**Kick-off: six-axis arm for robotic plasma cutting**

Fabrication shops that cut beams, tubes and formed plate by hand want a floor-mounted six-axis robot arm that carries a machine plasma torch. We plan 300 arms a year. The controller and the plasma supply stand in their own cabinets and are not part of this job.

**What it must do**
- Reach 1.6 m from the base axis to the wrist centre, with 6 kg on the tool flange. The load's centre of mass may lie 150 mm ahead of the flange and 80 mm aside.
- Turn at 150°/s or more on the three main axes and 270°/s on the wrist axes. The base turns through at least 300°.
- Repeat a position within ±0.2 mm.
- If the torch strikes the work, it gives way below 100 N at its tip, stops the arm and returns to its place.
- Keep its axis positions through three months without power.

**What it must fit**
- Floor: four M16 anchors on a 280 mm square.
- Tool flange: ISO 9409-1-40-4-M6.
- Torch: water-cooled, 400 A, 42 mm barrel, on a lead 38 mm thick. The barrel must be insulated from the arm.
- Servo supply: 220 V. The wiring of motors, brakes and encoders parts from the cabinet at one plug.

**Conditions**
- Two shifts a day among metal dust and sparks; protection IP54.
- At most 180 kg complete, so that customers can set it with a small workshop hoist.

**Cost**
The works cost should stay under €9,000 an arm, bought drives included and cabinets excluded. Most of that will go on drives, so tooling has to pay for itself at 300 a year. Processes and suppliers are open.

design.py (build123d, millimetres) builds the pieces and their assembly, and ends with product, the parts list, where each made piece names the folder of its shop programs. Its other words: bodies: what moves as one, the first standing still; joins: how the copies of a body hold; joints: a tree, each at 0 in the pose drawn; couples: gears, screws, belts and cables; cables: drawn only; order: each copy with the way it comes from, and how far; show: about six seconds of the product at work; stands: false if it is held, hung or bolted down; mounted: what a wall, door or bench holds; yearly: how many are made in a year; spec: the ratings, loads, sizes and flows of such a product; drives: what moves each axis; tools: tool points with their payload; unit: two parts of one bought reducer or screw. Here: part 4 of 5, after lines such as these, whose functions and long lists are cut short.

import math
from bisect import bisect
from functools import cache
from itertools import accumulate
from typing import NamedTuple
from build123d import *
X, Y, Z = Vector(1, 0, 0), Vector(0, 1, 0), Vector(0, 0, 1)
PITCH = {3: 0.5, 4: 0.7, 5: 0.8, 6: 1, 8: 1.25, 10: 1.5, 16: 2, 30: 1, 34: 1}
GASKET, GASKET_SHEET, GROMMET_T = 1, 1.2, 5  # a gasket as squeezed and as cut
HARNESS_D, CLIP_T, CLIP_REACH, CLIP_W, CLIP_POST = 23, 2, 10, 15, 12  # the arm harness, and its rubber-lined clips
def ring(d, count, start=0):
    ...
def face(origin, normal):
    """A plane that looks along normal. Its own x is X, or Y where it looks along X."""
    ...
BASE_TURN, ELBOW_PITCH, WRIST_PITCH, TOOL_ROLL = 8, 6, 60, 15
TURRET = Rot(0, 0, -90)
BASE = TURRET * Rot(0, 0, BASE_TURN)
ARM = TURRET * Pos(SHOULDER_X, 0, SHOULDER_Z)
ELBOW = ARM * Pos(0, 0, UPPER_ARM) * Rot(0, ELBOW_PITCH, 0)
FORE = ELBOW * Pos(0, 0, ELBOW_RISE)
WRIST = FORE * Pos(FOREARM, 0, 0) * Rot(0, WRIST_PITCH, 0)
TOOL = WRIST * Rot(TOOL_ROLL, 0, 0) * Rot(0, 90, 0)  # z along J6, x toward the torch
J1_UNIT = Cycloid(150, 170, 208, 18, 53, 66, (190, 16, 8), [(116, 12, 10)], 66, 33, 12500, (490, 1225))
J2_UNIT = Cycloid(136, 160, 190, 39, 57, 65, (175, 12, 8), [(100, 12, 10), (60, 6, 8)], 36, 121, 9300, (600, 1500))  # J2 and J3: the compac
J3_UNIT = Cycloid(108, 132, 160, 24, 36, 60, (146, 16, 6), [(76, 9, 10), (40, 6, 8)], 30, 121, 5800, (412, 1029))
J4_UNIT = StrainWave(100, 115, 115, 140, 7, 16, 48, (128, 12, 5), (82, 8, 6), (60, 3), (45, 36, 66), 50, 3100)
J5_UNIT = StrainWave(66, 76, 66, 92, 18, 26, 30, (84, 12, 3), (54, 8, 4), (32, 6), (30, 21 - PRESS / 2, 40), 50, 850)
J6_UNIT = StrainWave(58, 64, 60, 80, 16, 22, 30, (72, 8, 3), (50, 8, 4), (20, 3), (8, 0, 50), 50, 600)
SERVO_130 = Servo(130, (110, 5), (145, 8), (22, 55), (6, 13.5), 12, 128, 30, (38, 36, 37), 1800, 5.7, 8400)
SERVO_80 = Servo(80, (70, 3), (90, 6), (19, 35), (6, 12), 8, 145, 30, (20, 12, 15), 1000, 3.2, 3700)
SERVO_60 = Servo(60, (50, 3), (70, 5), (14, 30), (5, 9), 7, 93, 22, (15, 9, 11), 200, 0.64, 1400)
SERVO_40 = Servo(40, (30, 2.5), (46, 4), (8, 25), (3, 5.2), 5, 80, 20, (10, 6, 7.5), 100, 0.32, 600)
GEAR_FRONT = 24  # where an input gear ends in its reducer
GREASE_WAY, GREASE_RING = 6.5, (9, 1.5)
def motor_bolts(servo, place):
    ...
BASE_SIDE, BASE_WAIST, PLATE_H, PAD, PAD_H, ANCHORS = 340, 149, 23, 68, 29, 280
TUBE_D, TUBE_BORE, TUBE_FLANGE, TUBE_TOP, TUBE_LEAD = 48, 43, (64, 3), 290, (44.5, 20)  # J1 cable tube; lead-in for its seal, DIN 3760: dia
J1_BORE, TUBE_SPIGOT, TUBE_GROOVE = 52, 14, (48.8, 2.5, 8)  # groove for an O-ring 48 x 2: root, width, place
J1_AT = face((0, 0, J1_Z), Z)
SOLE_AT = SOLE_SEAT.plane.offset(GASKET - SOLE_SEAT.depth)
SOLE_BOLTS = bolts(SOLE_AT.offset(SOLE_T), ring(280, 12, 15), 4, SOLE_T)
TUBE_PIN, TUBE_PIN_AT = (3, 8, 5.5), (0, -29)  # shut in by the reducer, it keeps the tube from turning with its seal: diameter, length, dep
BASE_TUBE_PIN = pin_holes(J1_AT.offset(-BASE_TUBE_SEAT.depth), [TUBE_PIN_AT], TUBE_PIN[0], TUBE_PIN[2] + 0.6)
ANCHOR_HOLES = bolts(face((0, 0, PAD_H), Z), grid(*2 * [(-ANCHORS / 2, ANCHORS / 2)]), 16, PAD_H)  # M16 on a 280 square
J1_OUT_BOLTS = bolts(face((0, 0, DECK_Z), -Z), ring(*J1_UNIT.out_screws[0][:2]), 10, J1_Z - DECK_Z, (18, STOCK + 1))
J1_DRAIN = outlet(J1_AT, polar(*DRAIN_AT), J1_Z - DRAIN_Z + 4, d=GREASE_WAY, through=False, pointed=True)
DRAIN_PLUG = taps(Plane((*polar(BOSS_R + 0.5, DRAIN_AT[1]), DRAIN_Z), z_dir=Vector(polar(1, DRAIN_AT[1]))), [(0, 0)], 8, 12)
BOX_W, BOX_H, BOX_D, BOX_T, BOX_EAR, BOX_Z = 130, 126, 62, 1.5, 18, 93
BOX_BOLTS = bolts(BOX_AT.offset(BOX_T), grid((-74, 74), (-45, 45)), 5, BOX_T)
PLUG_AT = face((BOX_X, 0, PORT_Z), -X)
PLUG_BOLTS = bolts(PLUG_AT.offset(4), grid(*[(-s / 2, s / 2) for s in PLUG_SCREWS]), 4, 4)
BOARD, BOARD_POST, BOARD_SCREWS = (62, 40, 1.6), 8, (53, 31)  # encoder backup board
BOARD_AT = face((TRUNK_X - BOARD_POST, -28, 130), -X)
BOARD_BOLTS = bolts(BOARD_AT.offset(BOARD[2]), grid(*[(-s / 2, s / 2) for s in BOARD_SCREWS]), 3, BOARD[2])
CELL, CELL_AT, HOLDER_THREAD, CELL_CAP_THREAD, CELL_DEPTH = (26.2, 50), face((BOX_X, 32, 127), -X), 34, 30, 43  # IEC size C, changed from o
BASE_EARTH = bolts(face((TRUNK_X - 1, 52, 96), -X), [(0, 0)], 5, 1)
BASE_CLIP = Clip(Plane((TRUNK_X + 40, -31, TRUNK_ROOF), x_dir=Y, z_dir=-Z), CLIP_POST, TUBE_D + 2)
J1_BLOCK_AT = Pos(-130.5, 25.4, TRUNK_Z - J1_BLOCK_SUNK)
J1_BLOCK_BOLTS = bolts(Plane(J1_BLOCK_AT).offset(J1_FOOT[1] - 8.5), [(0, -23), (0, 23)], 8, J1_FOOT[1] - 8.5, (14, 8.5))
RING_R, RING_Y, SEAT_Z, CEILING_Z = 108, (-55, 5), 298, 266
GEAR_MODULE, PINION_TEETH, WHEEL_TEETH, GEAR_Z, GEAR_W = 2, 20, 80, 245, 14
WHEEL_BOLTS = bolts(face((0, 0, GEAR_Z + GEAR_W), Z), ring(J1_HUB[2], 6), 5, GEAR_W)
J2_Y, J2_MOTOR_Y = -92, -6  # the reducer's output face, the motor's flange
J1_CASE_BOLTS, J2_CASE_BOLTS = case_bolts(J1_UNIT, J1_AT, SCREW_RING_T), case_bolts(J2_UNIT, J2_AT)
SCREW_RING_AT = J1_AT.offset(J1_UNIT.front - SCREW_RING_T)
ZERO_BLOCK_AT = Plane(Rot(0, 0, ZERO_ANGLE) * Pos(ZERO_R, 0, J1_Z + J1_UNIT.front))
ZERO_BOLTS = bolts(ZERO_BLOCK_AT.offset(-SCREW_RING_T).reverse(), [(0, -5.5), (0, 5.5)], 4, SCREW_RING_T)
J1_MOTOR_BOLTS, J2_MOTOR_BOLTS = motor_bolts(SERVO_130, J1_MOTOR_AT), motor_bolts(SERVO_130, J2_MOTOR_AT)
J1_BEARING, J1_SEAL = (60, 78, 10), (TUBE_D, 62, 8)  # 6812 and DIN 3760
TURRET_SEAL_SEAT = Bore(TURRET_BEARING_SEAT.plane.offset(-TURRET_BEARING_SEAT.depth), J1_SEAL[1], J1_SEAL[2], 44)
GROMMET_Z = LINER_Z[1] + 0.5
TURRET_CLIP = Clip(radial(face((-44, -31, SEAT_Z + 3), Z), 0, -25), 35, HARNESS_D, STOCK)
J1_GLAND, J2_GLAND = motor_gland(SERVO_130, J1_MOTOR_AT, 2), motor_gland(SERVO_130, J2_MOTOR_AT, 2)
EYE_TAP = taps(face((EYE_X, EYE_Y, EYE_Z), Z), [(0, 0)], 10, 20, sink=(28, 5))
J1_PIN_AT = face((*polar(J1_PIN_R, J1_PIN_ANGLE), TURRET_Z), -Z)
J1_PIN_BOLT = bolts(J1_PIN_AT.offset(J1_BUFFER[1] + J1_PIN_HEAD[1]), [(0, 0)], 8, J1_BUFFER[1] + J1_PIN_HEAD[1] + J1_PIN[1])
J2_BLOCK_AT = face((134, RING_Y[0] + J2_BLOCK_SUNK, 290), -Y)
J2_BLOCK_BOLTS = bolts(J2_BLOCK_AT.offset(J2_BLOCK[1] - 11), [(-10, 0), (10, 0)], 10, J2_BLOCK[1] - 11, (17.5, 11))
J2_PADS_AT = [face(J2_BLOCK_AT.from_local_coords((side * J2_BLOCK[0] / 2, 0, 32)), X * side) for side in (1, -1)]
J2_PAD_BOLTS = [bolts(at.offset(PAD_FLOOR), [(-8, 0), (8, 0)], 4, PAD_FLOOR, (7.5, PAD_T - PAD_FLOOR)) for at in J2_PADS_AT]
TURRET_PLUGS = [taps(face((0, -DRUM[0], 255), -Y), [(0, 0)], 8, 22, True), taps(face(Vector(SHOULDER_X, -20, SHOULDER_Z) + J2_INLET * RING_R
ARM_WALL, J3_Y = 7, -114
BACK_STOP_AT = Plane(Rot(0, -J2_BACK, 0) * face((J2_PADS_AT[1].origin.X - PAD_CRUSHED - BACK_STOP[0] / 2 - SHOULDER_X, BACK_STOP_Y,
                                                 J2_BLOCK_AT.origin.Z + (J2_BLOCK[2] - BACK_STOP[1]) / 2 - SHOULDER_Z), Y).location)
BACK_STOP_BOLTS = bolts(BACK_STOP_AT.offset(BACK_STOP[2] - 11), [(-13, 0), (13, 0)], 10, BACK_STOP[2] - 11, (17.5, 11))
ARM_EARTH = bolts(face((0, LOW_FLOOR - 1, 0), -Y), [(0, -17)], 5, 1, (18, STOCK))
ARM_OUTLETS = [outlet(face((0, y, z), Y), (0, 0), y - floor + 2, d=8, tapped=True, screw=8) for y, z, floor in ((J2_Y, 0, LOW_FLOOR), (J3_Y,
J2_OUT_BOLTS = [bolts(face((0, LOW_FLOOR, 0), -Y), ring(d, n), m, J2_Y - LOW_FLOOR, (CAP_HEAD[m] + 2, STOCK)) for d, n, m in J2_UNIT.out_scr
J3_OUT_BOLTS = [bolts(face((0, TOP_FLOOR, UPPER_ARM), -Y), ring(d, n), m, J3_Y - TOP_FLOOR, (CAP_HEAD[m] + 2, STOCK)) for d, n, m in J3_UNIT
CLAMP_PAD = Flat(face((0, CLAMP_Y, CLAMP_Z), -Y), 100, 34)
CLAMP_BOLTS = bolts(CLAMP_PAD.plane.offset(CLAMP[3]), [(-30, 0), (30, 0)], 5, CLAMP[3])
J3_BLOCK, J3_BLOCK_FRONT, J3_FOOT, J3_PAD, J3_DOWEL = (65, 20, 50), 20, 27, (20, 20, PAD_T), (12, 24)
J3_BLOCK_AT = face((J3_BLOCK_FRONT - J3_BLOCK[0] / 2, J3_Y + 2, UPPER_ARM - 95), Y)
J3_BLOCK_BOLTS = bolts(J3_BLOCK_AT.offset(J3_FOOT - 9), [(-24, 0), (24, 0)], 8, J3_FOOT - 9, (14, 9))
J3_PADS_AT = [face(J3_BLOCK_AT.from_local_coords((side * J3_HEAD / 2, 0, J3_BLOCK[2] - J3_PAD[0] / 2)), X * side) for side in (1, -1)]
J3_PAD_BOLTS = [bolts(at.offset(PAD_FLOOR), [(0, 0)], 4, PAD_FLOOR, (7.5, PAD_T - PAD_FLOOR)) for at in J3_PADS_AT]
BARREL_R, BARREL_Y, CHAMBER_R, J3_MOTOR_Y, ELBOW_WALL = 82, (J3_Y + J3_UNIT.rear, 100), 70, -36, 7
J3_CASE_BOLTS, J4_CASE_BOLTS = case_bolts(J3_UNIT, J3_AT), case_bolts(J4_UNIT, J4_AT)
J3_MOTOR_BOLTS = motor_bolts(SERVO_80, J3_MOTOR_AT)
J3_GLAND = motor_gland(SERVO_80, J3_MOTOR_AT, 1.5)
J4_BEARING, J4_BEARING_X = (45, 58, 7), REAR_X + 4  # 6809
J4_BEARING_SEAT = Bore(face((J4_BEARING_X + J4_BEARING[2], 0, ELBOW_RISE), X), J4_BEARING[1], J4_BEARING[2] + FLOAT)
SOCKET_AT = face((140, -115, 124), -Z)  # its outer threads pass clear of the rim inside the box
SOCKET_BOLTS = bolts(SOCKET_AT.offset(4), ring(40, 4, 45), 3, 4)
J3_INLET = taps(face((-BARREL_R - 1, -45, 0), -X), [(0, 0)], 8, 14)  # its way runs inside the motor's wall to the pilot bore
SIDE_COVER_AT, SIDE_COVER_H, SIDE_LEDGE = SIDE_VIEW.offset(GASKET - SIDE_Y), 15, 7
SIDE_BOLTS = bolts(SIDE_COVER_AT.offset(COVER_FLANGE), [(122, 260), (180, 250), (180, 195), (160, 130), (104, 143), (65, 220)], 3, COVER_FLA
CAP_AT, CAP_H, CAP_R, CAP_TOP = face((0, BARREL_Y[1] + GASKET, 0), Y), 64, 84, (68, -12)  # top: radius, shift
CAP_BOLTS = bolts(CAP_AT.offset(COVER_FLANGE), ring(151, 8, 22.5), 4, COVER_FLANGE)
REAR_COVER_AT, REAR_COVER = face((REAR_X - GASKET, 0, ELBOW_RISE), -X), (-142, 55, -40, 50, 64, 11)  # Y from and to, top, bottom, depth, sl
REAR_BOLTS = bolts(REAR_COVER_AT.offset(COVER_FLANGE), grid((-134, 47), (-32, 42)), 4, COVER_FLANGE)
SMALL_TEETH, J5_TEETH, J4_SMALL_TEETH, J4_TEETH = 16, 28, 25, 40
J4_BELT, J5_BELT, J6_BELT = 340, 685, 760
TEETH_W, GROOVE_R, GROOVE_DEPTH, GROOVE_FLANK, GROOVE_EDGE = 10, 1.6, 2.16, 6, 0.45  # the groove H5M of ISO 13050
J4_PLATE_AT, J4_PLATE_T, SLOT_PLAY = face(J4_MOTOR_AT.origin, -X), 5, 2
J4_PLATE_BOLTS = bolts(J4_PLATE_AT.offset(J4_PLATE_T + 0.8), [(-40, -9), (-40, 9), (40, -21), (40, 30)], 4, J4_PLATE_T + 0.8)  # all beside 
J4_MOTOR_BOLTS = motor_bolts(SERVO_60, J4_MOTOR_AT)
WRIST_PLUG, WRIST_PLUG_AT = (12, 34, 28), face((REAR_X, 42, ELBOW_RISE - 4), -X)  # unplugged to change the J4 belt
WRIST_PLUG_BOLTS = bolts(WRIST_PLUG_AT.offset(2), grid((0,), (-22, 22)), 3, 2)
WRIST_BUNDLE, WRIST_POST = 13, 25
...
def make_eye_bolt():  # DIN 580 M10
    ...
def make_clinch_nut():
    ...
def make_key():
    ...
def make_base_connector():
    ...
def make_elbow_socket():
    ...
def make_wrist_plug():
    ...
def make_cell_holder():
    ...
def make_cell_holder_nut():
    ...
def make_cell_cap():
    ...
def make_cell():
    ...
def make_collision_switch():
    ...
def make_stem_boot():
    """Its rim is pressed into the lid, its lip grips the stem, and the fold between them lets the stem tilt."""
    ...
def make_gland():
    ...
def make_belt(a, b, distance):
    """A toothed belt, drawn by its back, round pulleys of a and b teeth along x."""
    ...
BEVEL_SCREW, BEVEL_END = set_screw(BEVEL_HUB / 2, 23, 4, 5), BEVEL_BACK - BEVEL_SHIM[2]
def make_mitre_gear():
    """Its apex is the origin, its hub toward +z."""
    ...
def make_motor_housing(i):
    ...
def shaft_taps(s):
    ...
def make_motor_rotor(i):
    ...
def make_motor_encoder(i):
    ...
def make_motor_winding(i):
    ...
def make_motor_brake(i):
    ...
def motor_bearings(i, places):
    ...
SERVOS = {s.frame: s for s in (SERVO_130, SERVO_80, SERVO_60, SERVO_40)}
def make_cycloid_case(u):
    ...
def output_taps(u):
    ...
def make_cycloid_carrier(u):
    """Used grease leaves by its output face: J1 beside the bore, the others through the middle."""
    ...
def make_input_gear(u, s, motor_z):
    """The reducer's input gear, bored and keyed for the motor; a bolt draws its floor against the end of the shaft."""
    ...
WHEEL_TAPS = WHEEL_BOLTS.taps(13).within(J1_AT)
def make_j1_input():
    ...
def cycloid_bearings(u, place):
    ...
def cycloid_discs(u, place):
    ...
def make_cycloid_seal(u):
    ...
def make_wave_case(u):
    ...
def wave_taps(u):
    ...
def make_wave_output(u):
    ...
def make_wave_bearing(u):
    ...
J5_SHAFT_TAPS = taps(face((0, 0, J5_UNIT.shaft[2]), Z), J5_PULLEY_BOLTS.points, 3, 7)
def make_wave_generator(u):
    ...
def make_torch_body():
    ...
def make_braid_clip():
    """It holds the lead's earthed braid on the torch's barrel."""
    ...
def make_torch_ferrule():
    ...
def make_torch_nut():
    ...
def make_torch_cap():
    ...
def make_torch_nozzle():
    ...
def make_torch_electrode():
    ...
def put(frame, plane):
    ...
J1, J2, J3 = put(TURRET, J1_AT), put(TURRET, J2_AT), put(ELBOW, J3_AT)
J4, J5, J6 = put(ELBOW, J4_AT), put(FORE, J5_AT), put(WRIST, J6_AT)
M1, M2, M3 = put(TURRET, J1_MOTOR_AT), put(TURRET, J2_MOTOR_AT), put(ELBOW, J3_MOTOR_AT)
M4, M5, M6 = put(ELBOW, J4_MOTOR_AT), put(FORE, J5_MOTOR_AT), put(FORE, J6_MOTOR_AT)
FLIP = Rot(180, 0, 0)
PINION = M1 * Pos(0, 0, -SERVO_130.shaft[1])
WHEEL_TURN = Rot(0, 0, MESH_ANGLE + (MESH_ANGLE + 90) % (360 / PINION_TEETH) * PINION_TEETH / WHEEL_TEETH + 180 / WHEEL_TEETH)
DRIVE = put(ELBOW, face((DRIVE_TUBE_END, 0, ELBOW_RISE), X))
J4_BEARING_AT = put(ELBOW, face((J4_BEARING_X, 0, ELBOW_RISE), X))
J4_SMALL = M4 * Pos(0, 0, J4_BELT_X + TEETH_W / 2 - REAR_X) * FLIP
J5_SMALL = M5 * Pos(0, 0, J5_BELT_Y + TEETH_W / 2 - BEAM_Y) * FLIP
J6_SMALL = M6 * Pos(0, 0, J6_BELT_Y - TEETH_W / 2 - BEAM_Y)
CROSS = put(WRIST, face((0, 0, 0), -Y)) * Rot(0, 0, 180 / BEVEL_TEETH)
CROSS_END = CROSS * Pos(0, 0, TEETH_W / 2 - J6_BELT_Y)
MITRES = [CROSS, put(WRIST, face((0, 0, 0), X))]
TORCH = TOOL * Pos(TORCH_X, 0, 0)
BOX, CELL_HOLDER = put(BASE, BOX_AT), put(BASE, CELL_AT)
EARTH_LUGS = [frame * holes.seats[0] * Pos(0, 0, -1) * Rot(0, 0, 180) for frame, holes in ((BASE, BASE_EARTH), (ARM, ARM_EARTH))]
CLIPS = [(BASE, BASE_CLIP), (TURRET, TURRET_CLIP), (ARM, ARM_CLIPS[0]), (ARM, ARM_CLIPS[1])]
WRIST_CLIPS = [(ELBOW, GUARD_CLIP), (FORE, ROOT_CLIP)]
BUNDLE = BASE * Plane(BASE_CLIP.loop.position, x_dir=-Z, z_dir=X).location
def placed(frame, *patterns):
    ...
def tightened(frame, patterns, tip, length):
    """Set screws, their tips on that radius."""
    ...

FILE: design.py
# Name: thread, length, places. Every screw and plug goes in with threadlocker, which also seals it. Cap screws in iron and steel are class 12.9 at the reducers
# and the stops, and 10.9 elsewhere. On and in aluminium they are 8.8, drawn to 14 kN (M8), 8 (M6), 6 (M5), 4 (M4) and 2 (M3).
CAP_SCREWS = {
    "J1 carrier screw": (10, 35, placed(BASE, J1_OUT_BOLTS)),
    "J1 case screw": (8, 55, placed(TURRET, J1_CASE_BOLTS)),
    "J1 block screw": (8, 25, placed(BASE, J1_BLOCK_BOLTS)),
    "J1 pin screw": (8, 80, placed(TURRET, J1_PIN_BOLT)),
    "Zero block screw": (4, 12, placed(TURRET, ZERO_BOLTS)),
    "Wheel screw": (5, 25, placed(TURRET * WHEEL_TURN, WHEEL_BOLTS)),
    "Box screw": (5, 10, placed(BASE, BOX_BOLTS)),
    "Sole screw": (4, 10, placed(BASE, SOLE_BOLTS)),
    "Connector screw": (4, 8, placed(BASE, PLUG_BOLTS)),
    "Board screw": (3, 6, placed(BASE, BOARD_BOLTS)),
    "Earth screw": (5, 10, placed(BASE, BASE_EARTH) + placed(ARM, ARM_EARTH)),
    "J1 motor screw": (8, 25, placed(TURRET, J1_MOTOR_BOLTS)),
    "J2 motor screw": (8, 20, placed(TURRET, J2_MOTOR_BOLTS)),
    "J2 draw bolt": (8, 25, [J2 * Pos(0, 0, GEAR_FRONT) * FLIP]),
    "J3 draw bolt": (6, 35, [J3 * Pos(0, 0, GEAR_FRONT) * FLIP]),
    "J2 case screw": (8, 30, placed(TURRET, J2_CASE_BOLTS)),
    "J2 block screw": (10, 60, placed(TURRET, J2_BLOCK_BOLTS)),
    "Pad screw": (4, 8, placed(TURRET, *J2_PAD_BOLTS) + placed(ARM, *J3_PAD_BOLTS)),
    "Back stop screw": (10, 60, placed(ARM, BACK_STOP_BOLTS)),
    "Clip screw": (6, 10, [place for frame, clip in CLIPS + WRIST_CLIPS for place in placed(frame, clip.bolt)] + placed(ELBOW, GUARD_CLIP_BOLT)),
    "Pillar screw": (6, 16, placed(FORE, ROOT_CLIP_BOLT)),
    "Guard screw": (4, 8, placed(ELBOW, GUARD_BOLTS)),
    "J2 outer screw": (10, 35, placed(ARM, J2_OUT_BOLTS[0])),
    "J2 inner screw": (8, 35, placed(ARM, J2_OUT_BOLTS[1])),
    "J3 outer screw": (10, 35, placed(ARM, J3_OUT_BOLTS[0])),
    "J3 inner screw": (8, 35, placed(ARM, J3_OUT_BOLTS[1])),
    "J3 block screw": (8, 30, placed(ARM, J3_BLOCK_BOLTS)),
    "Clamp screw": (5, 10, placed(ARM, CLAMP_BOLTS)),
    "J3 case screw": (6, 25, placed(ELBOW, J3_CASE_BOLTS)),
    "J3 motor screw": (6, 16, placed(ELBOW, J3_MOTOR_BOLTS)),
    "J4 case screw": (5, 20, placed(ELBOW, J4_CASE_BOLTS)),
    "J4 motor screw": (5, 12, placed(ELBOW, J4_MOTOR_BOLTS)),
    "J4 plate screw": (4, 12, placed(ELBOW, J4_PLATE_BOLTS)),
    "Socket screw": (3, 8, placed(ELBOW, SOCKET_BOLTS, WRIST_PLUG_BOLTS)),
    "Side cover screw": (3, 12, placed(ELBOW, SIDE_BOLTS)),
    "Motor cap screw": (4, 12, placed(ELBOW, CAP_BOLTS)),
    "Rear cover screw": (4, 12, placed(ELBOW, REAR_BOLTS)),
    "J4 output screw": (6, 16, placed(FORE, J4_OUT_BOLTS)),
    "Forearm screw": (8, 25, placed(FORE, ROOT_BOLTS)),
    "Wrist motor screw": (4, 10, [p for m in (M5, M6) for p in placed(m, motor_bolts(SERVO_40, Plane.XY))]),
    "Wrist plate screw": (4, 12, placed(FORE, WRIST_PLATE_BOLTS)),
    "Beam screw": (5, 16, placed(FORE, BEAM_REAR_BOLTS)),
    "Beam flange screw": (5, 20, placed(FORE, BEAM_LOW_BOLTS, BEAM_TOP_BOLTS)),
    "Beam long screw": (5, 45, placed(FORE, BEAM_MID_BOLTS)),
    "Zero plate screw": (5, 50, placed(FORE, CLIP_BOLT)),
    "Zero plate short screw": (4, 6, placed(FORE, CLIP_SCREW)),
    "Gauge hole screw": (4, 5, [p * Pos(0, 0, 1) for p in placed(FORE, GAUGE_PLUG)]),
    "Tie screw": (4, 6, placed(FORE, *BEAM_TIE_TAPS)),
    "Hoop screw": (5, 10, placed(FORE, HOOP_BOLTS)),
    "Box cover screw": (3, 12, placed(FORE, BOX_COVER_BOLTS)),
    "Round cover screw": (3, 8, placed(FORE, ROUND_BOLTS)),
    "J5 case screw": (3, 16, placed(FORE, J5_CASE_LONG)),
    "J5 case short screw": (3, 12, placed(FORE, J5_CASE_SHORT)),
    "J5 pulley screw": (3, 8, placed(FORE, J5_PULLEY_BOLTS)),
    "J5 output screw": (4, 20, placed(WRIST, J5_OUT_BOLTS)),
    "J5 long screw": (4, 40, placed(WRIST, J5_LONG_BOLTS)),
    "J6 case screw": (3, 12, placed(WRIST, J6_CASE_BOLTS)),
    "Ring screw": (4, 16, placed(WRIST, RING6_BOLTS)),
    "Shaft end screw": (4, 8, [CROSS_END * Pos(0, 0, 1)]),
    "J6 output screw": (4, 20, placed(TOOL, J6_OUT_BOLTS)),
    "Mount screw": (6, 12, placed(TOOL, MOUNT_BOLTS)),
    "Mount long screw": (4, 65, placed(TOOL, UNIT_BOLTS)),
    "Lid screw": (4, 25, placed(TOOL, LID_BOLTS)),
    "Vent screw": (3, 6, placed(TOOL, MOUNT_VENT)),
    "Rib screw": (4, 12, placed(TOOL, RIB_BOLTS)),
    "Pinch screw": (4, 20, placed(TOOL, HOLDER_BOLTS[0])),
    "Long pinch screw": (4, 30, placed(TOOL, HOLDER_BOLTS[1])),
}
SET_SCREWS = {
    "Turret grease plug": (8, 10, placed(TURRET, *TURRET_PLUGS)),
    "Drain plug": (8, 10, placed(BASE, DRAIN_PLUG)),
    "Arm grease plug": (8, 10, [put(ARM, h.plane.offset(-h.depth)) * FLIP for h in ARM_OUTLETS]),
    "Wrist grease plug": (8, 10, placed(WRIST, WRIST_INLET)),
    "Elbow grease plug": (8, 10, placed(ELBOW, J3_INLET)),
    "Barrel plug": (8, 10, placed(FORE, BARREL_PLUG)),
    "Pinion set screw": (5, 6, tightened(PINION, [PINION_SCREW], SERVO_130.shaft[0] / 2, 6)),
    "Drive tube set screw": (5, 5, tightened(DRIVE, DRIVE_SCREWS, J4_UNIT.shaft[0] / 2, 5)),
    "J4 pulley set screw": (5, 6, tightened(DRIVE, J4_PULLEY.screws, DRIVE_TUBE[4] / 2, 6)),
    "J4 motor set screw": (4, 5, tightened(J4_SMALL, J4_SMALL_PULLEY.screws, SERVO_60.key[1], 5)),
    "Small pulley set screw": (3, 4, [p for at, wheel in ((J5_SMALL, J5_SMALL_PULLEY), (J6_SMALL, SMALL_PULLEY)) for p in tightened(at, wheel.screws, SERVO_40.key[1], 4)]),
    "Mitre set screw": (4, 4, [p for at in MITRES for p in tightened(at, [BEVEL_SCREW], SERVO_40.key[1], 4)]),
}


def screws(name):
    maker, (m, length, places) = (make_cap_screw, CAP_SCREWS[name]) if name in CAP_SCREWS else (make_set_screw, SET_SCREWS[name])
    return [place * maker(m, length) for place in places]


def copies(piece, places):
    return [place * piece for place in places]


def spigot_ring(place, d, z):
    return place * Pos(0, 0, z) * make_o_ring(round(d - 3), 2)


def motor_ring(frame, gland, cord):
    return put(frame, gland.plane) * Pos(0, 0, -gland.depth / 2) * make_o_ring(gland.cored, cord)


def belt_between(small, big, a, b):
    start, end = ((p * Pos(0, 0, TEETH_W / 2)).position for p in (small, big))
    normal = Plane(small).z_dir
    span = end - start - normal * (end - start).dot(normal)
    return Plane(start, x_dir=span, z_dir=normal).location * make_belt(a, b, span.length)


if __name__ == "__main__":
    assembly = Compound(children=[
        BASE * make_base(),  # Base-1
        *copies(make_anchor_stud(), [p * Pos(0, 0, 64 - PAD_H) for p in placed(BASE, ANCHOR_HOLES)]),  # Anchor stud
        *copies(make_ring(17, 30, 3), placed(BASE, ANCHOR_HOLES)),  # Anchor washer
        *copies(make_anchor_nut(), [p * Pos(0, 0, 3) for p in placed(BASE, ANCHOR_HOLES)]),  # Anchor nut
        BOX * make_connector_box(),  # Connector box-1
        *copies(make_box_end(), [BOX * Rot(0, 0, a) * Plane.XZ.offset(BOX_H / 2 - BOX_T).location for a in (0, 180)]),  # Box end
        put(BASE, SOLE_AT) * make_sole_plate(),  # Sole plate-1
        put(BASE, SOLE_AT) * make_sole_gasket(),  # Sole gasket-1
        BOX * make_connector_gasket(),  # Connector gasket-1
        put(BASE, PLUG_AT) * make_base_connector(),  # Base connector-1
        *copies(make_clinch_nut(), [p * Pos(0, 0, -4 - BOX_T) * FLIP for p in placed(BASE, PLUG_BOLTS)]),  # Clinch nut
        put(BASE, BOARD_AT) * make_board(),  # Backup board-1
        *copies(make_post(3, BOARD_POST), [p * Pos(0, 0, -BOARD[2] - BOARD_POST) for p in placed(BASE, BOARD_BOLTS)]),  # Board post
        CELL_HOLDER * make_cell_holder(),  # Cell holder-1
        CELL_HOLDER * Pos(0, 0, -BOX_T) * FLIP * make_cell_holder_nut(),  # Cell holder nut-1
        CELL_HOLDER * Pos(0, 0, -CELL_DEPTH) * make_cell(),  # Backup cell-1
        CELL_HOLDER * make_cell_cap(),  # Cell cap-1
        *copies(make_earth_lug(), EARTH_LUGS),  # Earth lug
        BASE * J1_BLOCK_AT * make_j1_stop_block(),  # J1 stop block-1
        BASE * Pos(0, 0, TUBE_Z) * make_j1_cable_tube(),  # J1 cable tube-1
        BASE * make_j1_tube_liner(),  # J1 tube liner-1
        placed(BASE, BASE_TUBE_PIN)[0] * Pos(0, 0, -TUBE_PIN[2]) * make_dowel(*TUBE_PIN[:2]),  # Tube pin-1
        *copies(make_o_ring(*GREASE_RING), [p * Pos(0, 0, J1_DRAIN.sink[1] / 2) for p in placed(BASE, J1_DRAIN) + placed(ARM, *ARM_OUTLETS)]),  # Grease O-ring
        *copies(make_post(6, CLIP_POST), [put(frame, clip.plane) for frame, clip in CLIPS if clip is not TURRET_CLIP]),  # Clip post
        put(TURRET, TURRET_CLIP.plane) * make_post(6, TURRET_CLIP.post),  # Long clip post-1
        put(BASE, BASE_CLIP.plane.offset(BASE_CLIP.post)) * make_clip(BASE_CLIP.d),  # Bundle clip-1
        *copies(make_clip(HARNESS_D), [put(frame, clip.plane.offset(clip.post)) for frame, clip in CLIPS[1:]]),  # Harness clip
        *copies(make_clip_pillar(), [put(frame, clip.plane) for frame, clip in WRIST_CLIPS]),  # Clip pillar
        *copies(make_clip(WRIST_BUNDLE), [put(frame, clip.plane.offset(clip.post)) for frame, clip in WRIST_CLIPS]),  # Wrist lead clip
        BASE * Pos(0, 0, TUBE_Z + TUBE_GROOVE[2] + TUBE_GROOVE[1] / 2) * make_o_ring(TUBE_D, 2),  # J1 tube O-ring-1
        J1 * make_cycloid_case(J1_UNIT),  # J1 reducer case-1
        put(BASE, J1_AT) * make_cycloid_carrier(J1_UNIT),  # J1 reducer carrier-1
        *cycloid_discs(J1_UNIT, put(BASE, J1_AT)),  # J1 reducer disc
        *cycloid_bearings(J1_UNIT, J1),  # J1 main bearing
        J1 * make_cycloid_seal(J1_UNIT),  # J1 output seal-1
        J1 * WHEEL_TURN * make_j1_input(),  # J1 reducer input-1
        spigot_ring(J1, J1_UNIT.body, J1_UNIT.rear + 4),  # J1 O-ring-1
        TURRET * WHEEL_TURN * Pos(0, 0, GEAR_Z) * make_j1_wheel(),  # J1 centre gear-1
        PINION * make_j1_pinion(),  # J1 pinion-1
        TURRET * make_turret(),  # Turret-1
        TURRET * Pos(0, 0, CEILING_Z) * make_bearing_ring(*J1_BEARING, True),  # Bearing 6812 inner ring-1
        TURRET * Pos(0, 0, CEILING_Z) * make_bearing_ring(*J1_BEARING, False),  # Bearing 6812 outer ring-1
        put(TURRET, TURRET_SEAL_SEAT.plane) * FLIP * make_ring(J1_SEAL[0] - 1, J1_SEAL[1] + 0.2, J1_SEAL[2]),  # J1 tube seal-1
        *copies(make_j1_grommet(), [TURRET * Pos(0, 0, GROMMET_Z), *[BUNDLE * Pos(0, 0, k * GROMMET_T - CLIP_W / 2) for k in range(3)]]),  # J1 grommet
        put(TURRET, SCREW_RING_AT) * make_screw_ring(),  # J1 screw ring-1
        put(TURRET, ZERO_BLOCK_AT) * make_zero_block(),  # J1 zero block-1
        put(TURRET, J1_PIN_AT) * make_j1_stop_pin(),  # J1 stop pin-1
        put(TURRET, J1_PIN_AT) * make_j1_buffer(),  # J1 buffer-1
        put(TURRET, J2_BLOCK_AT) * make_j2_stop_block(),  # J2 stop block-1
        *copies(make_stop_pad(), [put(TURRET, at) for at in J2_PADS_AT]),  # J2 stop pad
        put(TURRET, EYE_TAP.plane) * Rot(0, 0, 60) * make_eye_bolt(),  # Lifting eye-1
        *copies(make_motor_housing(130), [M1, M2]),  # Motor 130 housing
        *copies(make_motor_winding(130), [M1, M2]),  # Motor 130 winding
        *copies(make_motor_rotor(130), [M1, M2]),  # Motor 130 rotor
        *motor_bearings(130, [M1, M2]),  # Motor 130 bearing
        *copies(make_motor_brake(130), [M1, M2]),  # Motor 130 brake
        *copies(make_motor_encoder(130), [M1, M2]),  # Motor 130 encoder
        *[motor_ring(TURRET, gland, 2) for gland in (J1_GLAND, J2_GLAND)],  # Motor 130 O-ring
        J2 * make_cycloid_case(J2_UNIT),  # J2 reducer case-1
        J2 * make_cycloid_carrier(J2_UNIT),  # J2 reducer carrier-1
        *cycloid_discs(J2_UNIT, J2),  # J2 reducer disc
        *cycloid_bearings(J2_UNIT, J2),  # J2 main bearing
        J2 * make_cycloid_seal(J2_UNIT),  # J2 output seal-1
        J2 * make_input_gear(J2_UNIT, SERVO_130, J2_MOTOR_Y - J2_Y),  # J2 reducer input-1
        spigot_ring(J2, J2_UNIT.body, J2_UNIT.rear + 4),  # J2 O-ring-1
        ARM * make_upper_arm(),  # Upper arm-1
        put(ARM, J3_BLOCK_AT) * make_j3_stop_block(),  # J3 stop block-1
        *copies(make_j3_stop_pad(), [put(ARM, at) for at in J3_PADS_AT]),  # J3 stop pad
        put(ARM, J3_BLOCK_AT) * Pos(0, 0, -J3_DOWEL[1] / 2) * make_dowel(*J3_DOWEL),  # J3 stop dowel-1
        put(ARM, BACK_STOP_AT) * make_j2_back_stop(),  # J2 back stop-1
        put(ARM, CLAMP_PAD.plane) * make_lead_clamp(),  # Lead clamp-1
        J3 * make_cycloid_case(J3_UNIT),  # J3 reducer case-1

        J3 * Rot(0, 0, -ELBOW_PITCH) * make_cycloid_carrier(J3_UNIT),  # J3 reducer carrier-1
        *cycloid_discs(J3_UNIT, J3 * Rot(0, 0, -ELBOW_PITCH)),  # J3 reducer disc
        *cycloid_bearings(J3_UNIT, J3),  # J3 main bearing
        J3 * make_cycloid_seal(J3_UNIT),  # J3 output seal-1
        J3 * Rot(0, 0, 180) * make_input_gear(J3_UNIT, SERVO_80, J3_MOTOR_Y - J3_Y),  # J3 reducer input-1
        spigot_ring(J3, J3_UNIT.body, J3_UNIT.rear + 4),  # J3 O-ring-1
        ELBOW * make_elbow_housing(),  # Elbow housing-1
        M3 * make_motor_housing(80),  # Motor 80 housing-1
        M3 * make_motor_winding(80),  # Motor 80 winding-1
        M3 * make_motor_rotor(80),  # Motor 80 rotor-1
        *motor_bearings(80, [M3]),  # Motor 80 bearing
        M3 * make_motor_brake(80),  # Motor 80 brake-1
        M3 * make_motor_encoder(80),  # Motor 80 encoder-1
        motor_ring(ELBOW, J3_GLAND, 1.5),  # Motor 80 O-ring-1
        put(ELBOW, CAP_AT) * make_motor_cap(),  # Motor cap-1
        put(ELBOW, CAP_AT) * make_cap_gasket(),  # Cap gasket-1
        put(ELBOW, SIDE_COVER_AT) * make_side_cover(),  # Side cover-1
        put(ELBOW, SIDE_COVER_AT) * make_side_gasket(),  # Side gasket-1
        put(ELBOW, REAR_COVER_AT) * make_rear_cover(),  # Rear cover-1
        put(ELBOW, REAR_COVER_AT) * make_rear_gasket(),  # Rear gasket-1
        put(ELBOW, SOCKET_AT) * make_elbow_socket(),  # Elbow connector-1
        put(ELBOW, WRIST_PLUG_AT) * make_wrist_plug(),  # Wrist connector-1
        J4 * make_wave_case(J4_UNIT),  # J4 reducer case-1
        J4 * make_wave_output(J4_UNIT),  # J4 flexspline-1
        J4 * make_wave_generator(J4_UNIT),  # J4 wave generator-1
        J4 * make_wave_bearing(J4_UNIT),  # J4 crossed-roller bearing-1
        spigot_ring(J4, J4_UNIT.spigot, J4_UNIT.rear + 3.5),  # J4 O-ring-1
        DRIVE * make_j4_drive_tube(),  # J4 drive tube-1
        put(ELBOW, J4_BEARING_SEAT.plane) * make_j4_guard_tube(),  # J4 guard tube-1
        put(ELBOW, GUARD_AT) * make_belt_guard(),  # Belt guard-1
        *copies(make_post(4, GUARD_POST), [p * Pos(0, 0, -GUARD_T - GUARD_POST) for p in placed(ELBOW, GUARD_BOLTS)]),  # Guard post
        J4_BEARING_AT * make_bearing_ring(*J4_BEARING, True),  # Bearing 6809 inner ring-1
        J4_BEARING_AT * make_bearing_ring(*J4_BEARING, False),  # Bearing 6809 outer ring-1
        DRIVE * make_j4_pulley(),  # J4 pulley-1
        J4_SMALL * make_j4_motor_pulley(),  # J4 motor pulley-1
        belt_between(J4_SMALL, DRIVE, J4_SMALL_TEETH, J4_TEETH),  # J4 belt-1
        put(ELBOW, J4_PLATE_AT) * make_j4_motor_plate(),  # J4 motor plate-1
        *copies(make_ring(4.3, 9, 0.8), [p * FLIP for p in placed(ELBOW, J4_PLATE_BOLTS) + placed(FORE, WRIST_PLATE_BOLTS)]),  # Slot washer
        M4 * make_motor_housing(60),  # Motor 60 housing-1
        M4 * make_motor_winding(60),  # Motor 60 winding-1
        M4 * make_motor_rotor(60),  # Motor 60 rotor-1
        *motor_bearings(60, [M4]),  # Motor 60 bearing
        M4 * make_motor_brake(60),  # Motor 60 brake-1
        M4 * make_motor_encoder(60),  # Motor 60 encoder-1
        put(FORE, J4_PLATE_FRAME) * make_j4_output_plate(),  # J4 output plate-1
        put(FORE, J4_PLATE_FRAME) * Pos(0, 0, J4_UNIT.pilot[1]) * make_j4_tube_collar(),  # J4 tube collar-1
        put(FORE, face((J4_TUBE_END, 0, 0), X)) * make_j4_cable_tube(),  # J4 cable tube-1
        *copies(make_j4_grommet(), [put(FORE, face((J4_TUBE_END + x, 0, 0), X)) for x in (J4_TUBE_L - GROMMET_T + 1, -1)]),  # J4 grommet
        FORE * make_forearm_root(),  # Forearm root-1
        FORE * make_side_beam(),  # Side beam-1
        *copies(make_dowel(*BEAM_DOWEL), [p * Pos(0, 0, -BEAM_DOWEL[1] / 2) for p in placed(FORE, ROOT_DOWEL_HOLES)]),  # Beam dowel
        motor_ring(FORE, J5_GLAND, 1.5),  # J5 O-ring-1
        put(FORE, HOOP_AT) * make_lead_hoop(),  # Lead hoop-1
        put(FORE, CLIP_AT) * make_zero_plate(),  # Zero plate-1
        placed(FORE, GAUGE_PLUG)[0] * make_ring(4.2, 8, 1),  # Sealing washer-1
        put(FORE, BOX_COVER_AT) * make_box_cover(),  # Box cover-1
        put(FORE, BOX_COVER_AT) * make_box_gasket(),  # Box gasket-1
        put(FORE, ROUND_BOLTS.plane.offset(-ROUND_COVER[1])) * make_round_cover(),  # Round cover-1
        put(FORE, ROUND_BOLTS.plane.offset(-ROUND_COVER[1])) * make_round_gasket(),  # Round gasket-1
        *copies(make_wrist_motor_plate(), [put(FORE, face(m.origin, -Y)) for m in (J5_MOTOR_AT, J6_MOTOR_AT)]),  # Wrist motor plate
        *copies(make_motor_housing(40), [M5, M6]),  # Motor 40 housing
        *copies(make_motor_winding(40), [M5, M6]),  # Motor 40 winding
        *copies(make_motor_rotor(40), [M5, M6]),  # Motor 40 rotor
        *motor_bearings(40, [M5, M6]),  # Motor 40 bearing
        *copies(make_motor_brake(40), [M5, M6]),  # Motor 40 brake
        *copies(make_motor_encoder(40), [M5, M6]),  # Motor 40 encoder
        J5_SMALL * make_j5_motor_pulley(),  # J5 motor pulley-1
        *copies(make_small_pulley(), [J6_SMALL, CROSS_END * FLIP]),  # Small pulley
        put(FORE, J5_PULLEY_BOLTS.plane) * FLIP * make_j5_pulley(),  # J5 pulley-1
        belt_between(J5_SMALL, J5, SMALL_TEETH, J5_TEETH),  # J5 belt-1
        belt_between(J6_SMALL, J5, SMALL_TEETH, SMALL_TEETH),  # J6 belt-1
        J5 * make_wave_case(J5_UNIT),  # J5 reducer case-1
        put(WRIST, face((0, J5_Y, 0), -Y)) * make_wave_output(J5_UNIT),  # J5 flexspline-1
        J5 * make_wave_generator(J5_UNIT),  # J5 wave generator-1
        J5 * make_wave_bearing(J5_UNIT),  # J5 crossed-roller bearing-1
        WRIST * make_wrist_body(),  # Wrist body-1
        CROSS * make_j6_cross_shaft(),  # J6 cross shaft-1
        CROSS * Pos(0, 0, BEVEL_BACK) * make_ring(WRIST_BEARING[0], 20.4, WRIST_BEARING[2]),  # Bearing 6002 inner ring-1
        CROSS * Pos(0, 0, BEVEL_BACK) * make_ring(20.5, *WRIST_BEARING[1:]),  # Bearing 6002 outer ring-1
        CROSS * Pos(0, 0, SUPPORT_Z) * make_ring(12, 14.9, SUPPORT_W),  # Bearing 6801 inner ring-1
        CROSS * Pos(0, 0, SUPPORT_Z) * make_ring(15, 21, SUPPORT_W),  # Bearing 6801 outer ring-1
        *copies(make_key(), [put(CROSS, PULLEY_KEY_AT), put(CROSS, MITRE_KEY_AT), put(J6, J6_KEY_AT)]),  # Shaft key
        *copies(make_ring(*BEVEL_SHIM, BEVEL_END), MITRES),  # Mitre shim
        CROSS_END * make_ring(4.3, 28, 1),  # Flange washer-1
        *copies(make_mitre_gear(), MITRES),  # Mitre gear
        J6 * make_wave_case(J6_UNIT),  # J6 reducer case-1
        TOOL * Pos(0, 0, J6_X) * FLIP * make_wave_output(J6_UNIT),  # J6 flexspline-1
        J6 * make_wave_generator(J6_UNIT),  # J6 wave generator-1
        J6 * make_wave_bearing(J6_UNIT),  # J6 crossed-roller bearing-1
        spigot_ring(J6, J6_UNIT.spigot, J6_UNIT.rear + 3.5),  # J6 O-ring-1
        put(WRIST, RING6_AT) * make_flange_ring(),  # Flange ring-1
        TOOL * make_tool_flange(),  # Tool flange-1
        placed(TOOL, FLANGE_DOWEL)[0] * Pos(0, 0, -6) * make_dowel(FLANGE_DOWEL.d, FLANGE_DOWEL_L),  # Flange dowel-1
        TOOL * make_mount_adapter(),  # Mount adapter-1
        TOOL * make_mount_housing(),  # Mount housing-1
        TOOL * make_collision_switch(),  # Collision switch-1
        TOOL * Pos(0, 0, MOUNT_Z - MOUNT_SPIGOT[1]) * FLIP * make_thin_nut(),  # Switch nut-1
        put(TOOL, GLAND_TAP.plane) * make_gland(),  # Cable gland-1
        TOOL * Pos(0, 0, MOUNT_FLOOR) * make_mount_spring(),  # Mount spring-1
        TOOL * make_stem(),  # Stem-1
        *copies(make_ball(), [TOOL * Pos(*p, BALL_Z) for p in ring(BALL_CIRCLE, BALLS)]),  # Seat ball
        TOOL * make_mount_lid(),  # Mount lid-1
        *copies(make_dowel(*TWIST_PIN[:2]), [p * Pos(0, 0, -TWIST_PIN[2]) for p in placed(TOOL, TWIST_HOLES)]),  # Twist pin
        TOOL * make_stem_boot(),  # Stem boot-1
        TOOL * make_torch_holder(),  # Torch holder-1
        put(TOOL, RIB_AT) * make_holder_rib(),  # Holder rib-1
        TORCH * make_torch_sleeve(),  # Torch sleeve-1
        TORCH * make_torch_body(),  # Torch body-1
        TORCH * Rot(0, 0, -75) * make_braid_clip(),  # Braid clip-1
        TORCH * make_torch_ferrule(),  # Torch ferrule-1
        TORCH * make_torch_nut(),  # Torch nut-1
        TORCH * make_torch_cap(),  # Torch cap-1
        TORCH * make_torch_nozzle(),  # Torch nozzle-1
        TORCH * make_torch_electrode(),  # Torch electrode-1
        *screws("J1 carrier screw"),  # J1 carrier screw
        *screws("J1 case screw"),  # J1 case screw
        *screws("J1 block screw"),  # J1 block screw
        *screws("J1 pin screw"),  # J1 pin screw
        *screws("Zero block screw"),  # Zero block screw
        *screws("Wheel screw"),  # Wheel screw
        *screws("Box screw"),  # Box screw
        *screws("Sole screw"),  # Sole screw
        *screws("Connector screw"),  # Connector screw
        *screws("Board screw"),  # Board screw
        *screws("Earth screw"),  # Earth screw
        *screws("J1 motor screw"),  # J1 motor screw
        *screws("J2 motor screw"),  # J2 motor screw
        *screws("J2 draw bolt"),  # J2 draw bolt
        *screws("J3 draw bolt"),  # J3 draw bolt
        *screws("J2 case screw"),  # J2 case screw
        *screws("J2 block screw"),  # J2 block screw
        *screws("Pad screw"),  # Pad screw
        *screws("Back stop screw"),  # Back stop screw
        *screws("Clip screw"),  # Clip screw
        *screws("Pillar screw"),  # Pillar screw
        *screws("Guard screw"),  # Guard screw
        *screws("J2 outer screw"),  # J2 outer screw
        *screws("J2 inner screw"),  # J2 inner screw
        *screws("J3 outer screw"),  # J3 outer screw
        *screws("J3 inner screw"),  # J3 inner screw
        *screws("J3 block screw"),  # J3 block screw
        *screws("Clamp screw"),  # Clamp screw
        *screws("J3 case screw"),  # J3 case screw
        *screws("J3 motor screw"),  # J3 motor screw
        *screws("J4 case screw"),  # J4 case screw
        *screws("J4 motor screw"),  # J4 motor screw
        *screws("J4 plate screw"),  # J4 plate screw
        *screws("Socket screw"),  # Socket screw
        *screws("Side cover screw"),  # Side cover screw
        *screws("Motor cap screw"),  # Motor cap screw
        *screws("Rear cover screw"),  # Rear cover screw
        *screws("J4 output screw"),  # J4 output screw
        *screws("Forearm screw"),  # Forearm screw
        *screws("Wrist motor screw"),  # Wrist motor screw
        *screws("Wrist plate screw"),  # Wrist plate screw
        *screws("Beam screw"),  # Beam screw
        *screws("Beam flange screw"),  # Beam flange screw
        *screws("Beam long screw"),  # Beam long screw
        *screws("Zero plate screw"),  # Zero plate screw
        *screws("Zero plate short screw"),  # Zero plate short screw
        *screws("Gauge hole screw"),  # Gauge hole screw
        *screws("Tie screw"),  # Tie screw
        *screws("Hoop screw"),  # Hoop screw
        *screws("Box cover screw"),  # Box cover screw
        *screws("Round cover screw"),  # Round cover screw
        *screws("J5 case screw"),  # J5 case screw
        *screws("J5 case short screw"),  # J5 case short screw
        *screws("J5 pulley screw"),  # J5 pulley screw
        *screws("J5 output screw"),  # J5 output screw
        *screws("J5 long screw"),  # J5 long screw
        *screws("J6 case screw"),  # J6 case screw
        *screws("Ring screw"),  # Ring screw
        *screws("Shaft end screw"),  # Shaft end screw
        *screws("J6 output screw"),  # J6 output screw
        *screws("Mount screw"),  # Mount screw
        *screws("Mount long screw"),  # Mount long screw
        *screws("Lid screw"),  # Lid screw
        *screws("Vent screw"),  # Vent screw
        *screws("Rib screw"),  # Rib screw
        *screws("Pinch screw"),  # Pinch screw
        *screws("Long pinch screw"),  # Long pinch screw
        *screws("Turret grease plug"),  # Turret grease plug
        *screws("Drain plug"),  # Drain plug
        *screws("Arm grease plug"),  # Arm grease plug
        *screws("Wrist grease plug"),  # Wrist grease plug
        *screws("Elbow grease plug"),  # Elbow grease plug
        *screws("Barrel plug"),  # Barrel plug
        *screws("Pinion set screw"),  # Pinion set screw
        *screws("Drive tube set screw"),  # Drive tube set screw
        *screws("J4 pulley set screw"),  # J4 pulley set screw
        *screws("J4 motor set screw"),  # J4 motor set screw
        *screws("Small pulley set screw"),  # Small pulley set screw
        *screws("Mitre set screw"),  # Mitre set screw
    ])


# ================================================================ product
RED, BLACK, STEEL, DARK = "#d8102e paint", "#1d1e20 paint", "steel", "#45474a paint"
A356, ALU, SHEET, NBR = "aluminium A356", "aluminium 6061-T6", "steel DC01", "rubber NBR"
MADE = {
    "Base": ("cast iron", BLACK), "Turret": ("ductile iron", RED), "Upper arm": ("ductile iron", RED), "Elbow housing": (A356, RED),
    "Forearm root": (A356, RED), "Side beam": (A356, RED), "Wrist body": (A356, BLACK),
    "Side cover": (A356, "#34383c paint"), "Motor cap": (A356, BLACK), "Rear cover": (A356, BLACK), "Box cover": (A356, "#34383c paint"),
    "Round cover": ("aluminium 5052-H32", "#2b2d30 paint"),
    **{f"{n} gasket": (NBR, "black rubber") for n in ("Side", "Cap", "Rear", "Box", "Round")},
    "Connector box": (SHEET, BLACK), "Lead clamp": ("stainless steel 304", "stainless steel"), "Lead hoop": ("structural steel S355", RED), "Zero plate": (SHEET, RED),
    "J4 motor plate": ("mild steel S235", "zinc steel"), "Wrist motor plate": ("mild steel S235", "zinc steel"), "Backup board": ("FR4", "green plastic"),
    "J1 screw ring": ("stainless steel 304", "stainless steel"), "J1 zero block": ("steel C45", "blackened steel"),
    "J1 stop block": ("alloy steel 42CrMo4", "blackened steel"), "J2 stop block": ("steel C45", "blackened steel"), "J3 stop block": ("steel C45", "blackened steel"),
    "J2 stop pad": ("TPU", "#f2d411 plastic"), "J1 stop pin": ("steel C45", "zinc steel"),
    "J1 cable tube": ("steel C45", "blackened steel"), "J1 centre gear": ("case-hardening steel 16MnCr5", STEEL), "J1 pinion": ("case-hardening steel 16MnCr5", STEEL),
    "J4 output plate": ("steel C45", "blackened steel"), "J4 tube collar": (ALU, "aluminium"), "J4 cable tube": (ALU, "aluminium"),
    "J4 drive tube": ("steel C45", "blackened steel"),
    **{n: (ALU, "aluminium") for n in ("J4 pulley", "J4 motor pulley", "J5 pulley", "Small pulley")},
    "J6 cross shaft": ("alloy steel 42CrMo4", STEEL), "Flange ring": ("stainless steel 303", "stainless steel"), "Tool flange": ("steel C45", "blackened steel"),
    "Mount housing": (ALU, BLACK), "Mount lid": ("alloy steel 42CrMo4", "blackened steel"), "Mount spring": ("spring steel", STEEL), "Stem": ("case-hardening steel 16MnCr5", "chrome"),
    "Torch holder": (ALU, "#7d8185 paint"), "Holder rib": (ALU, "#55585c paint"), "J1 grommet": (NBR, "black rubber"), "J4 grommet": (NBR, "black rubber"),
    "Torch sleeve": ("phenolic laminate", "#3a3634 plastic"), "J1 buffer": ("TPU", "#b48c42 plastic"), "J2 back stop": ("steel C45", "blackened steel"),
    "J3 stop pad": ("TPU", "black plastic"), "Connector gasket": (NBR, "black rubber"), "J5 motor pulley": (ALU, "aluminium"), "J4 guard tube": (ALU, "aluminium"),
    "Belt guard": ("aluminium 5052-H32", "aluminium"), "Box end": (SHEET, BLACK), "Sole plate": (SHEET, BLACK), "Sole gasket": (NBR, "black rubber"),
    "J1 tube liner": ("acetal (POM)", "white plastic"), "Mount adapter": ("steel C45", "blackened steel"),
}


def bought(name, finish=STEEL, grams=0, material="steel", **more):
    return {"bought": name, "finish": finish, "material": material, **({"grams": round(grams)} if grams else {}), **more}


def threads(*patterns):
    return [{"male": False, "d": h.d, "pitch": PITCH[h.d], "from": tuple(s.position), "to": tuple(s.position - h.plane.z_dir * h.depth)} for h in patterns
            for s in h.seats]


def stud(d, z0, z1, male=True):
    return {"male": male, "d": d, "pitch": PITCH[d], "from": (0, 0, z0), "to": (0, 0, z1)}


def servo_pieces(s):
    name = f"AC servo motor, {s.frame} frame, 220 V {s.watts} W, {s.torque} N m, 24 V brake, absolute encoder"
    shares = {"housing": ("#17181a paint", 0.27, "aluminium"), "winding": ("copper", 0.27, "steel"), "rotor": (STEEL, 0.21, "steel"), "bearing": (STEEL, 0.01, "steel"),
              "brake": ("blackened steel", 0.16, "steel"), "encoder": ("#17181a paint", 0.07, "aluminium")}
    return {f"Motor {s.frame} {part}": bought(name, finish, share * s.grams, material, threads=threads(*shaft_taps(s) * (part == "rotor")))
            for part, (finish, share, material) in shares.items()}


def cycloid_pieces(j, u):
    name = f"{'hollow' if u is J1_UNIT else 'compact'} two-stage cycloidal reducer, {u.flange} flange, {u.ratio}:1, {u.rating[0]} N m, {u.rating[1]} N m peak"
    return {f"{j} reducer case": bought(name, DARK, 0.32 * u.grams), f"{j} reducer carrier": bought(name, STEEL, 0.4 * u.grams, threads=threads(*output_taps(u))),
            f"{j} reducer disc": bought(name, STEEL, 0.085 * u.grams), f"{j} main bearing": bought(name, STEEL, 0.035 * u.grams),
            f"{j} output seal": bought(name, "black rubber", 20, NBR),
            f"{j} reducer input": bought(name, STEEL, 0.04 * u.grams, threads=threads(*[WHEEL_TAPS] * (u is J1_UNIT))),
            f"{j} O-ring": {"bought": f"ORING {u.body - 3}x2"}}


def wave_pieces(j, u):
    name = f"{'hollow ' * (u.shaft[1] > 0)}strain wave reducer with crossed-roller bearing, {u.flange} flange, {u.ratio}:1"
    return {f"{j} reducer case": bought(name, "blackened steel", 0.44 * u.grams), f"{j} flexspline": bought(name, STEEL, 0.3 * u.grams, threads=threads(wave_taps(u))),
            f"{j} wave generator": bought(name, STEEL, 0.24 * u.grams, threads=threads(*[J5_SHAFT_TAPS] * (u is J5_UNIT))),
            f"{j} crossed-roller bearing": bought(name, STEEL, 0.02 * u.grams),
            **({} if u is J5_UNIT else {f"{j} O-ring": {"bought": f"ORING {u.spigot - 3}x2"}})}


TORCH_NAME, HOLDER_NAME = "water-cooled plasma machine torch, 400 A", "sealed panel holder for one C cell, with screw cap, contacts and leads"
PIECES = {
    **{name: {"folder": name.lower().replace(" ", "_"), "material": material, "finish": finish} for name, (material, finish) in MADE.items()},
    **{name: {"bought": f"ISO4762 M{m}x{length}", "finish": "zinc steel"} for name, (m, length, _) in CAP_SCREWS.items()},
    **{name: {"bought": f"ISO4026 M{m}x{length}", "finish": "zinc steel"} for name, (m, length, _) in SET_SCREWS.items()},
    **{name: piece for s in SERVOS.values() for name, piece in servo_pieces(s).items()},
    **cycloid_pieces("J1", J1_UNIT), **cycloid_pieces("J2", J2_UNIT), **cycloid_pieces("J3", J3_UNIT),
    **wave_pieces("J4", J4_UNIT), **wave_pieces("J5", J5_UNIT), **wave_pieces("J6", J6_UNIT),
    **{f"Bearing {n} {side} ring": {"bought": f"BEARING {n}"} for n in (6002, 6801) for side in ("inner", "outer")},  # both are sealed, 2RS
    **{f"Bearing 6809 {side} ring": bought("ball bearing 6809-2RS, 45 x 58 x 7", STEEL, 20) for side in ("inner", "outer")},
    **{f"Bearing 6812 {side} ring": bought("ball bearing 6812, 60 x 78 x 10", STEEL, 52) for side in ("inner", "outer")},
    **{f"{j} belt": bought(f"toothed belt HTD {n}-5M-9", "black rubber", n / 28, "rubber") for j, n in (("J4", J4_BELT), ("J5", J5_BELT), ("J6", J6_BELT))},
    **{f"Anchor {part}": bought("wedge anchor M16 with nut and washer", "zinc steel", threads=cut)
       for part, cut in (("stud", [stud(16, 0, -45)]), ("washer", []), ("nut", [stud(16, 14.8, 0, False)]))},
    "Clinch nut": {"bought": "CLINCH M4"}, "Slot washer": {"bought": "ISO7089 M4"}, "Flange dowel": {"bought": f"ISO2338 {FLANGE_DOWEL.d}x{FLANGE_DOWEL_L}"},
    "Seat ball": {"bought": f"BALL {BALL_D}"}, "J3 stop dowel": bought(f"hardened dowel pin ISO 8734 {J3_DOWEL[0]} x {J3_DOWEL[1]}"),
    "Clip pillar": bought(f"hexagon spacer M6 x {WRIST_POST}, female-female", "zinc steel", threads=[stud(6, WRIST_POST, 0, False)]),
    "Beam dowel": {"bought": f"ISO2338 {BEAM_DOWEL[0]}x{BEAM_DOWEL[1]}"}, "Tube pin": {"bought": f"ISO2338 {TUBE_PIN[0]}x{TUBE_PIN[1]}"},
    "Grease O-ring": {"bought": f"ORING {GREASE_RING[0]}x{GREASE_RING[1]}"}, "J5 O-ring": {"bought": f"ORING {J5_UNIT.spigot}x1.5"},
    "Sealing washer": bought("copper sealing washer DIN 7603 4 x 8 x 1", "copper", material="copper"),
    "J1 tube O-ring": {"bought": f"ORING {TUBE_D}x2"}, "Motor 130 O-ring": {"bought": f"ORING {J1_GLAND.cored}x2"},
    "Motor 80 O-ring": {"bought": f"ORING {J3_GLAND.cored}x1.5"},
    "Earth lug": bought("toothed earth ring terminal M5, 2.5 mm2", "zinc steel", material="copper"),
    # The keys are as wide as those of the servos, so that one keyway serves all the 8 mm shafts.
    "Flange washer": bought("mudguard washer 4.3 x 28 x 1", "zinc steel", 5), "Shaft key": bought("parallel key DIN 6885 A 3 x 3 x 12", STEEL, 1),
    "Mitre shim": bought("shim ring DIN 988 8 x 14 x 0.5", STEEL),
    **{name: bought(f"hexagon spacer M{m} x {length}, male-female", "zinc steel", threads=[stud(m, 0, -POSTS[m][1]), stud(m, length, length - post_thread(m, length), False)])
       for name, m, length in (("Board post", 3, BOARD_POST), ("Guard post", 4, GUARD_POST), ("Clip post", 6, CLIP_POST), ("Long clip post", 6, TURRET_CLIP.post))},
    **{name: bought(f"rubber-lined P-clip DIN 3016, {d} x {CLIP_W}", "black rubber", d / 2)
       for name, d in (("Harness clip", HARNESS_D), ("Bundle clip", BASE_CLIP.d), ("Wrist lead clip", WRIST_BUNDLE))},
    "Lifting eye": bought("eye bolt DIN 580 M10", "zinc steel", 110, threads=[stud(10, 0, -17)]),
    "J1 tube seal": bought("shaft seal DIN 3760 A 48 x 62 x 8", "black rubber", 15, NBR),
    "Base connector": bought("modular heavy-duty connector, keyed, with flange seal, 500 V: 6 x 40 A with 8 x 10 A, 6 x 16 A, 17 x 10 A, 25 x 4 A screened", "#55585c paint", 420, "aluminium"),
    "Elbow connector": bought(f"flanged conduit connector with seal and strain relief, for {HARNESS_D} mm", "black plastic", 25, "PA6"),
    "Wrist connector": bought("keyed rectangular panel connector with its plug, 26 ways, 250 V 5 A", "black plastic", 30, "PA6"),
    "Cell holder": bought(HOLDER_NAME, "black plastic", 22, "PA6", threads=[stud(HOLDER_THREAD, 0, -12), stud(CELL_CAP_THREAD, 8, 0, False)]),
    "Cell holder nut": bought(HOLDER_NAME, "black plastic", 3, "PA6", threads=[stud(HOLDER_THREAD, 0, 5, False)]),
    "Cell cap": bought(HOLDER_NAME, "black plastic", 12, "PA6", threads=[stud(CELL_CAP_THREAD, 8, 1)]),
    "Backup cell": bought("lithium primary cell ER26500, 3.6 V 8.5 Ah", "#6b3fa0 plastic", 52),
    "Mitre gear": bought("hardened mitre gear, module 1.25, 20 teeth, bore 8 with keyway", STEEL, 42, threads=threads(BEVEL_SCREW)),
    "Collision switch": bought("precision plunger switch M8, normally closed, opens at 0.3 mm, 5.5 mm overtravel, 24 V 1 A", "black plastic", 20,
                               threads=[stud(8, *SWITCH_STUD[::-1])]),
    "Switch nut": {"bought": "ISO4035 M8", "finish": "zinc steel"}, "Twist pin": {"bought": f"ISO2338 {TWIST_PIN[0]}x{TWIST_PIN[1]}"},
    "Stem boot": bought(f"press-in rod boot {STEM_D} x {BOOT_SEAT[0]}, silicone", "black rubber", 3, "silicone"),
    "Braid clip": bought("worm-drive hose clip 25 to 40, 9 wide", "stainless steel", 16, "stainless steel 304"),
    "Cable gland": bought("cable gland M8 for 3.5 to 5 mm", "black plastic", 2, "PA6", threads=[stud(8, 0, -6)]),
    "Torch body": bought(TORCH_NAME, "stainless steel", 1100), "Torch ferrule": bought(TORCH_NAME, "#1257d6 plastic", 5, "PA6"),
    "Torch nut": bought(TORCH_NAME, "#1257d6 paint", 70, "aluminium"),
    "Torch cap": bought(TORCH_NAME, "chrome", 150, "brass"), "Torch nozzle": bought(TORCH_NAME, "#8a7a68 paint", 60, "copper"),
    "Torch electrode": bought(TORCH_NAME, "copper", 25, "copper"),
}
COUNTS = {"Anchor stud": 4, "Anchor washer": 4, "Anchor nut": 4, "Clinch nut": 4, "Board post": 4, "Seat ball": BALLS, "Twist pin": BALLS, "J2 stop pad": 2, "J3 stop pad": 2,
          "Beam dowel": 2, "Guard post": 2, "J4 grommet": 2, "Motor 130 O-ring": 2, "Box end": 2,
          **{f"J{j} {part}": 2 for j in (1, 2, 3) for part in ("reducer disc", "main bearing")},
          **{name: len(v[2]) for name, v in {**CAP_SCREWS, **SET_SCREWS}.items()}}


def every(*names):
    """All copies of these pieces; a name with a number is that copy."""
    return [copy for n in names for copy in ([n] if n[-1].isdigit() else [f"{n}-{k + 1}" for k in range(COUNTS.get(n, 1))])]


def some(name, first, last):
    return [f"{name}-{k}" for k in range(first, last + 1)]


def stator(frame, n=1):
    return [f"Motor {frame} {part}-{n}" for part in ("housing", "winding", "brake", "encoder")] + some(f"Motor {frame} bearing", 2 * n - 1, 2 * n)


def servo(frame, n=1):
    return [*stator(frame, n), f"Motor {frame} rotor-{n}"]


def case(j):
    return every(f"{j} reducer case", *((f"{j} main bearing", f"{j} output seal") if j < "J4" else (f"{j} crossed-roller bearing",)))


def output(j):
    return every(*((f"{j} reducer carrier", f"{j} reducer disc") if j < "J4" else (f"{j} flexspline",)))


def reducer(j):
    return case(j) + output(j) + every(f"{j} reducer input" if j < "J4" else f"{j} wave generator")


TORCH_PARTS = every(*(f"Torch {part}" for part in ("body", "ferrule", "nut", "cap", "nozzle", "electrode")))
BODIES = {
    "base": every("Base") + output("J1"),
    "turret": case("J1") + case("J2") + stator(130, 1) + stator(130, 2) + some("Pad screw", 1, 4) + every(
        "Turret", "J1 O-ring", "J2 O-ring", "Motor 130 O-ring", "J1 tube seal", "J1 grommet-1", "J1 stop pin", "J2 stop block", "J2 stop pad", "Lifting eye",
        "J1 case screw", "J1 pin screw", "J1 motor screw", "J2 motor screw",
        "J2 case screw", "J2 block screw", "Turret grease plug", "Bearing 6812 outer ring", "J1 screw ring", "J1 zero block", "Zero block screw",
        "J1 buffer", "Long clip post", "Harness clip-1", "Clip screw-2"),

    "upper arm": output("J2") + output("J3") + every("Upper arm", "J3 stop block", "Lead clamp", "J2 outer screw", "J2 inner screw", "J3 outer screw",
                                                     "J3 inner screw", "J3 block screw", "Clamp screw",
                                                     "Earth lug-2", "Earth screw-2", "J2 back stop", "Back stop screw", "J3 stop pad", "J3 stop dowel", "Arm grease plug")
    + some("Pad screw", 5, 6) + some("Grease O-ring", 2, 3) + some("Clip post", 2, 3) + some("Harness clip", 2, 3) + some("Clip screw", 3, 4),
    "elbow": case("J3") + case("J4") + stator(80) + stator(60) + some("Slot washer", 1, 4) + every(
        "Elbow housing", "J3 O-ring", "J4 O-ring", "Motor 80 O-ring", "Wrist connector", "Motor cap", "Cap gasket", "Side cover", "Side gasket", "Rear cover",
        "Rear gasket", "Elbow connector", "Bearing 6809 outer ring", "J4 belt", "J4 motor plate",
        "J3 case screw", "J3 motor screw", "J4 case screw", "J4 motor screw", "J4 plate screw", "Socket screw", "Side cover screw", "Motor cap screw",
        "Rear cover screw", "Elbow grease plug", "J4 guard tube", "Belt guard", "Guard post", "Guard screw",
        "Clip pillar-1", "Wrist lead clip-1", "Clip screw-5", "Clip screw-7"),
    "forearm": output("J4") + case("J5") + stator(40, 1) + stator(40, 2) + some("Slot washer", 5, 12) + some("Wrist motor plate", 1, 2) + every(
        "Forearm root", "J4 output plate", "J4 tube collar", "J4 cable tube", "J4 grommet", "Side beam", "Lead hoop", "Zero plate", "Sealing washer", "Box cover",
        "Box gasket", "Round cover", "Round gasket", "J5 belt", "J6 belt",
        "J4 output screw", "Forearm screw", "Wrist motor screw", "Wrist plate screw", "Beam screw", "Beam flange screw", "Beam long screw", "Zero plate screw",
        "Zero plate short screw", "Gauge hole screw", "Tie screw",
        "Hoop screw", "Box cover screw", "Round cover screw", "J5 case screw", "J5 case short screw", "Barrel plug", "Beam dowel", "J5 O-ring",
        "Clip pillar-2", "Wrist lead clip-2", "Clip screw-6", "Pillar screw"),
    "wrist": output("J5") + case("J6") + every("Wrist body", "J6 O-ring", "Bearing 6002 outer ring", "Flange ring", "J5 output screw", "J5 long screw",
                                               "J6 case screw", "Ring screw", "Wrist grease plug"),
    "tool": output("J6") + TORCH_PARTS + every("Tool flange", "Flange dowel", "Mount housing", "Collision switch", "Cable gland", "Mount spring", "Stem", "Seat ball",
                                               "Mount lid", "Torch holder", "Holder rib", "Switch nut", "Twist pin", "Stem boot", "Torch sleeve", "Braid clip",
                                               "J6 output screw", "Mount screw", "Lid screw", "Vent screw", "Rib screw", "Pinch screw",
                                               "Mount adapter", "Mount long screw", "Long pinch screw"),
    "J1 input": every("J1 reducer input", "J1 centre gear", "Wheel screw", "Bearing 6812 inner ring"),
    "J1 rotor": every("Motor 130 rotor-1", "J1 pinion", "Pinion set screw"),
    "J2 rotor": every("Motor 130 rotor-2", "J2 reducer input", "J2 draw bolt"),
    "J3 rotor": every("Motor 80 rotor", "J3 reducer input", "J3 draw bolt"),
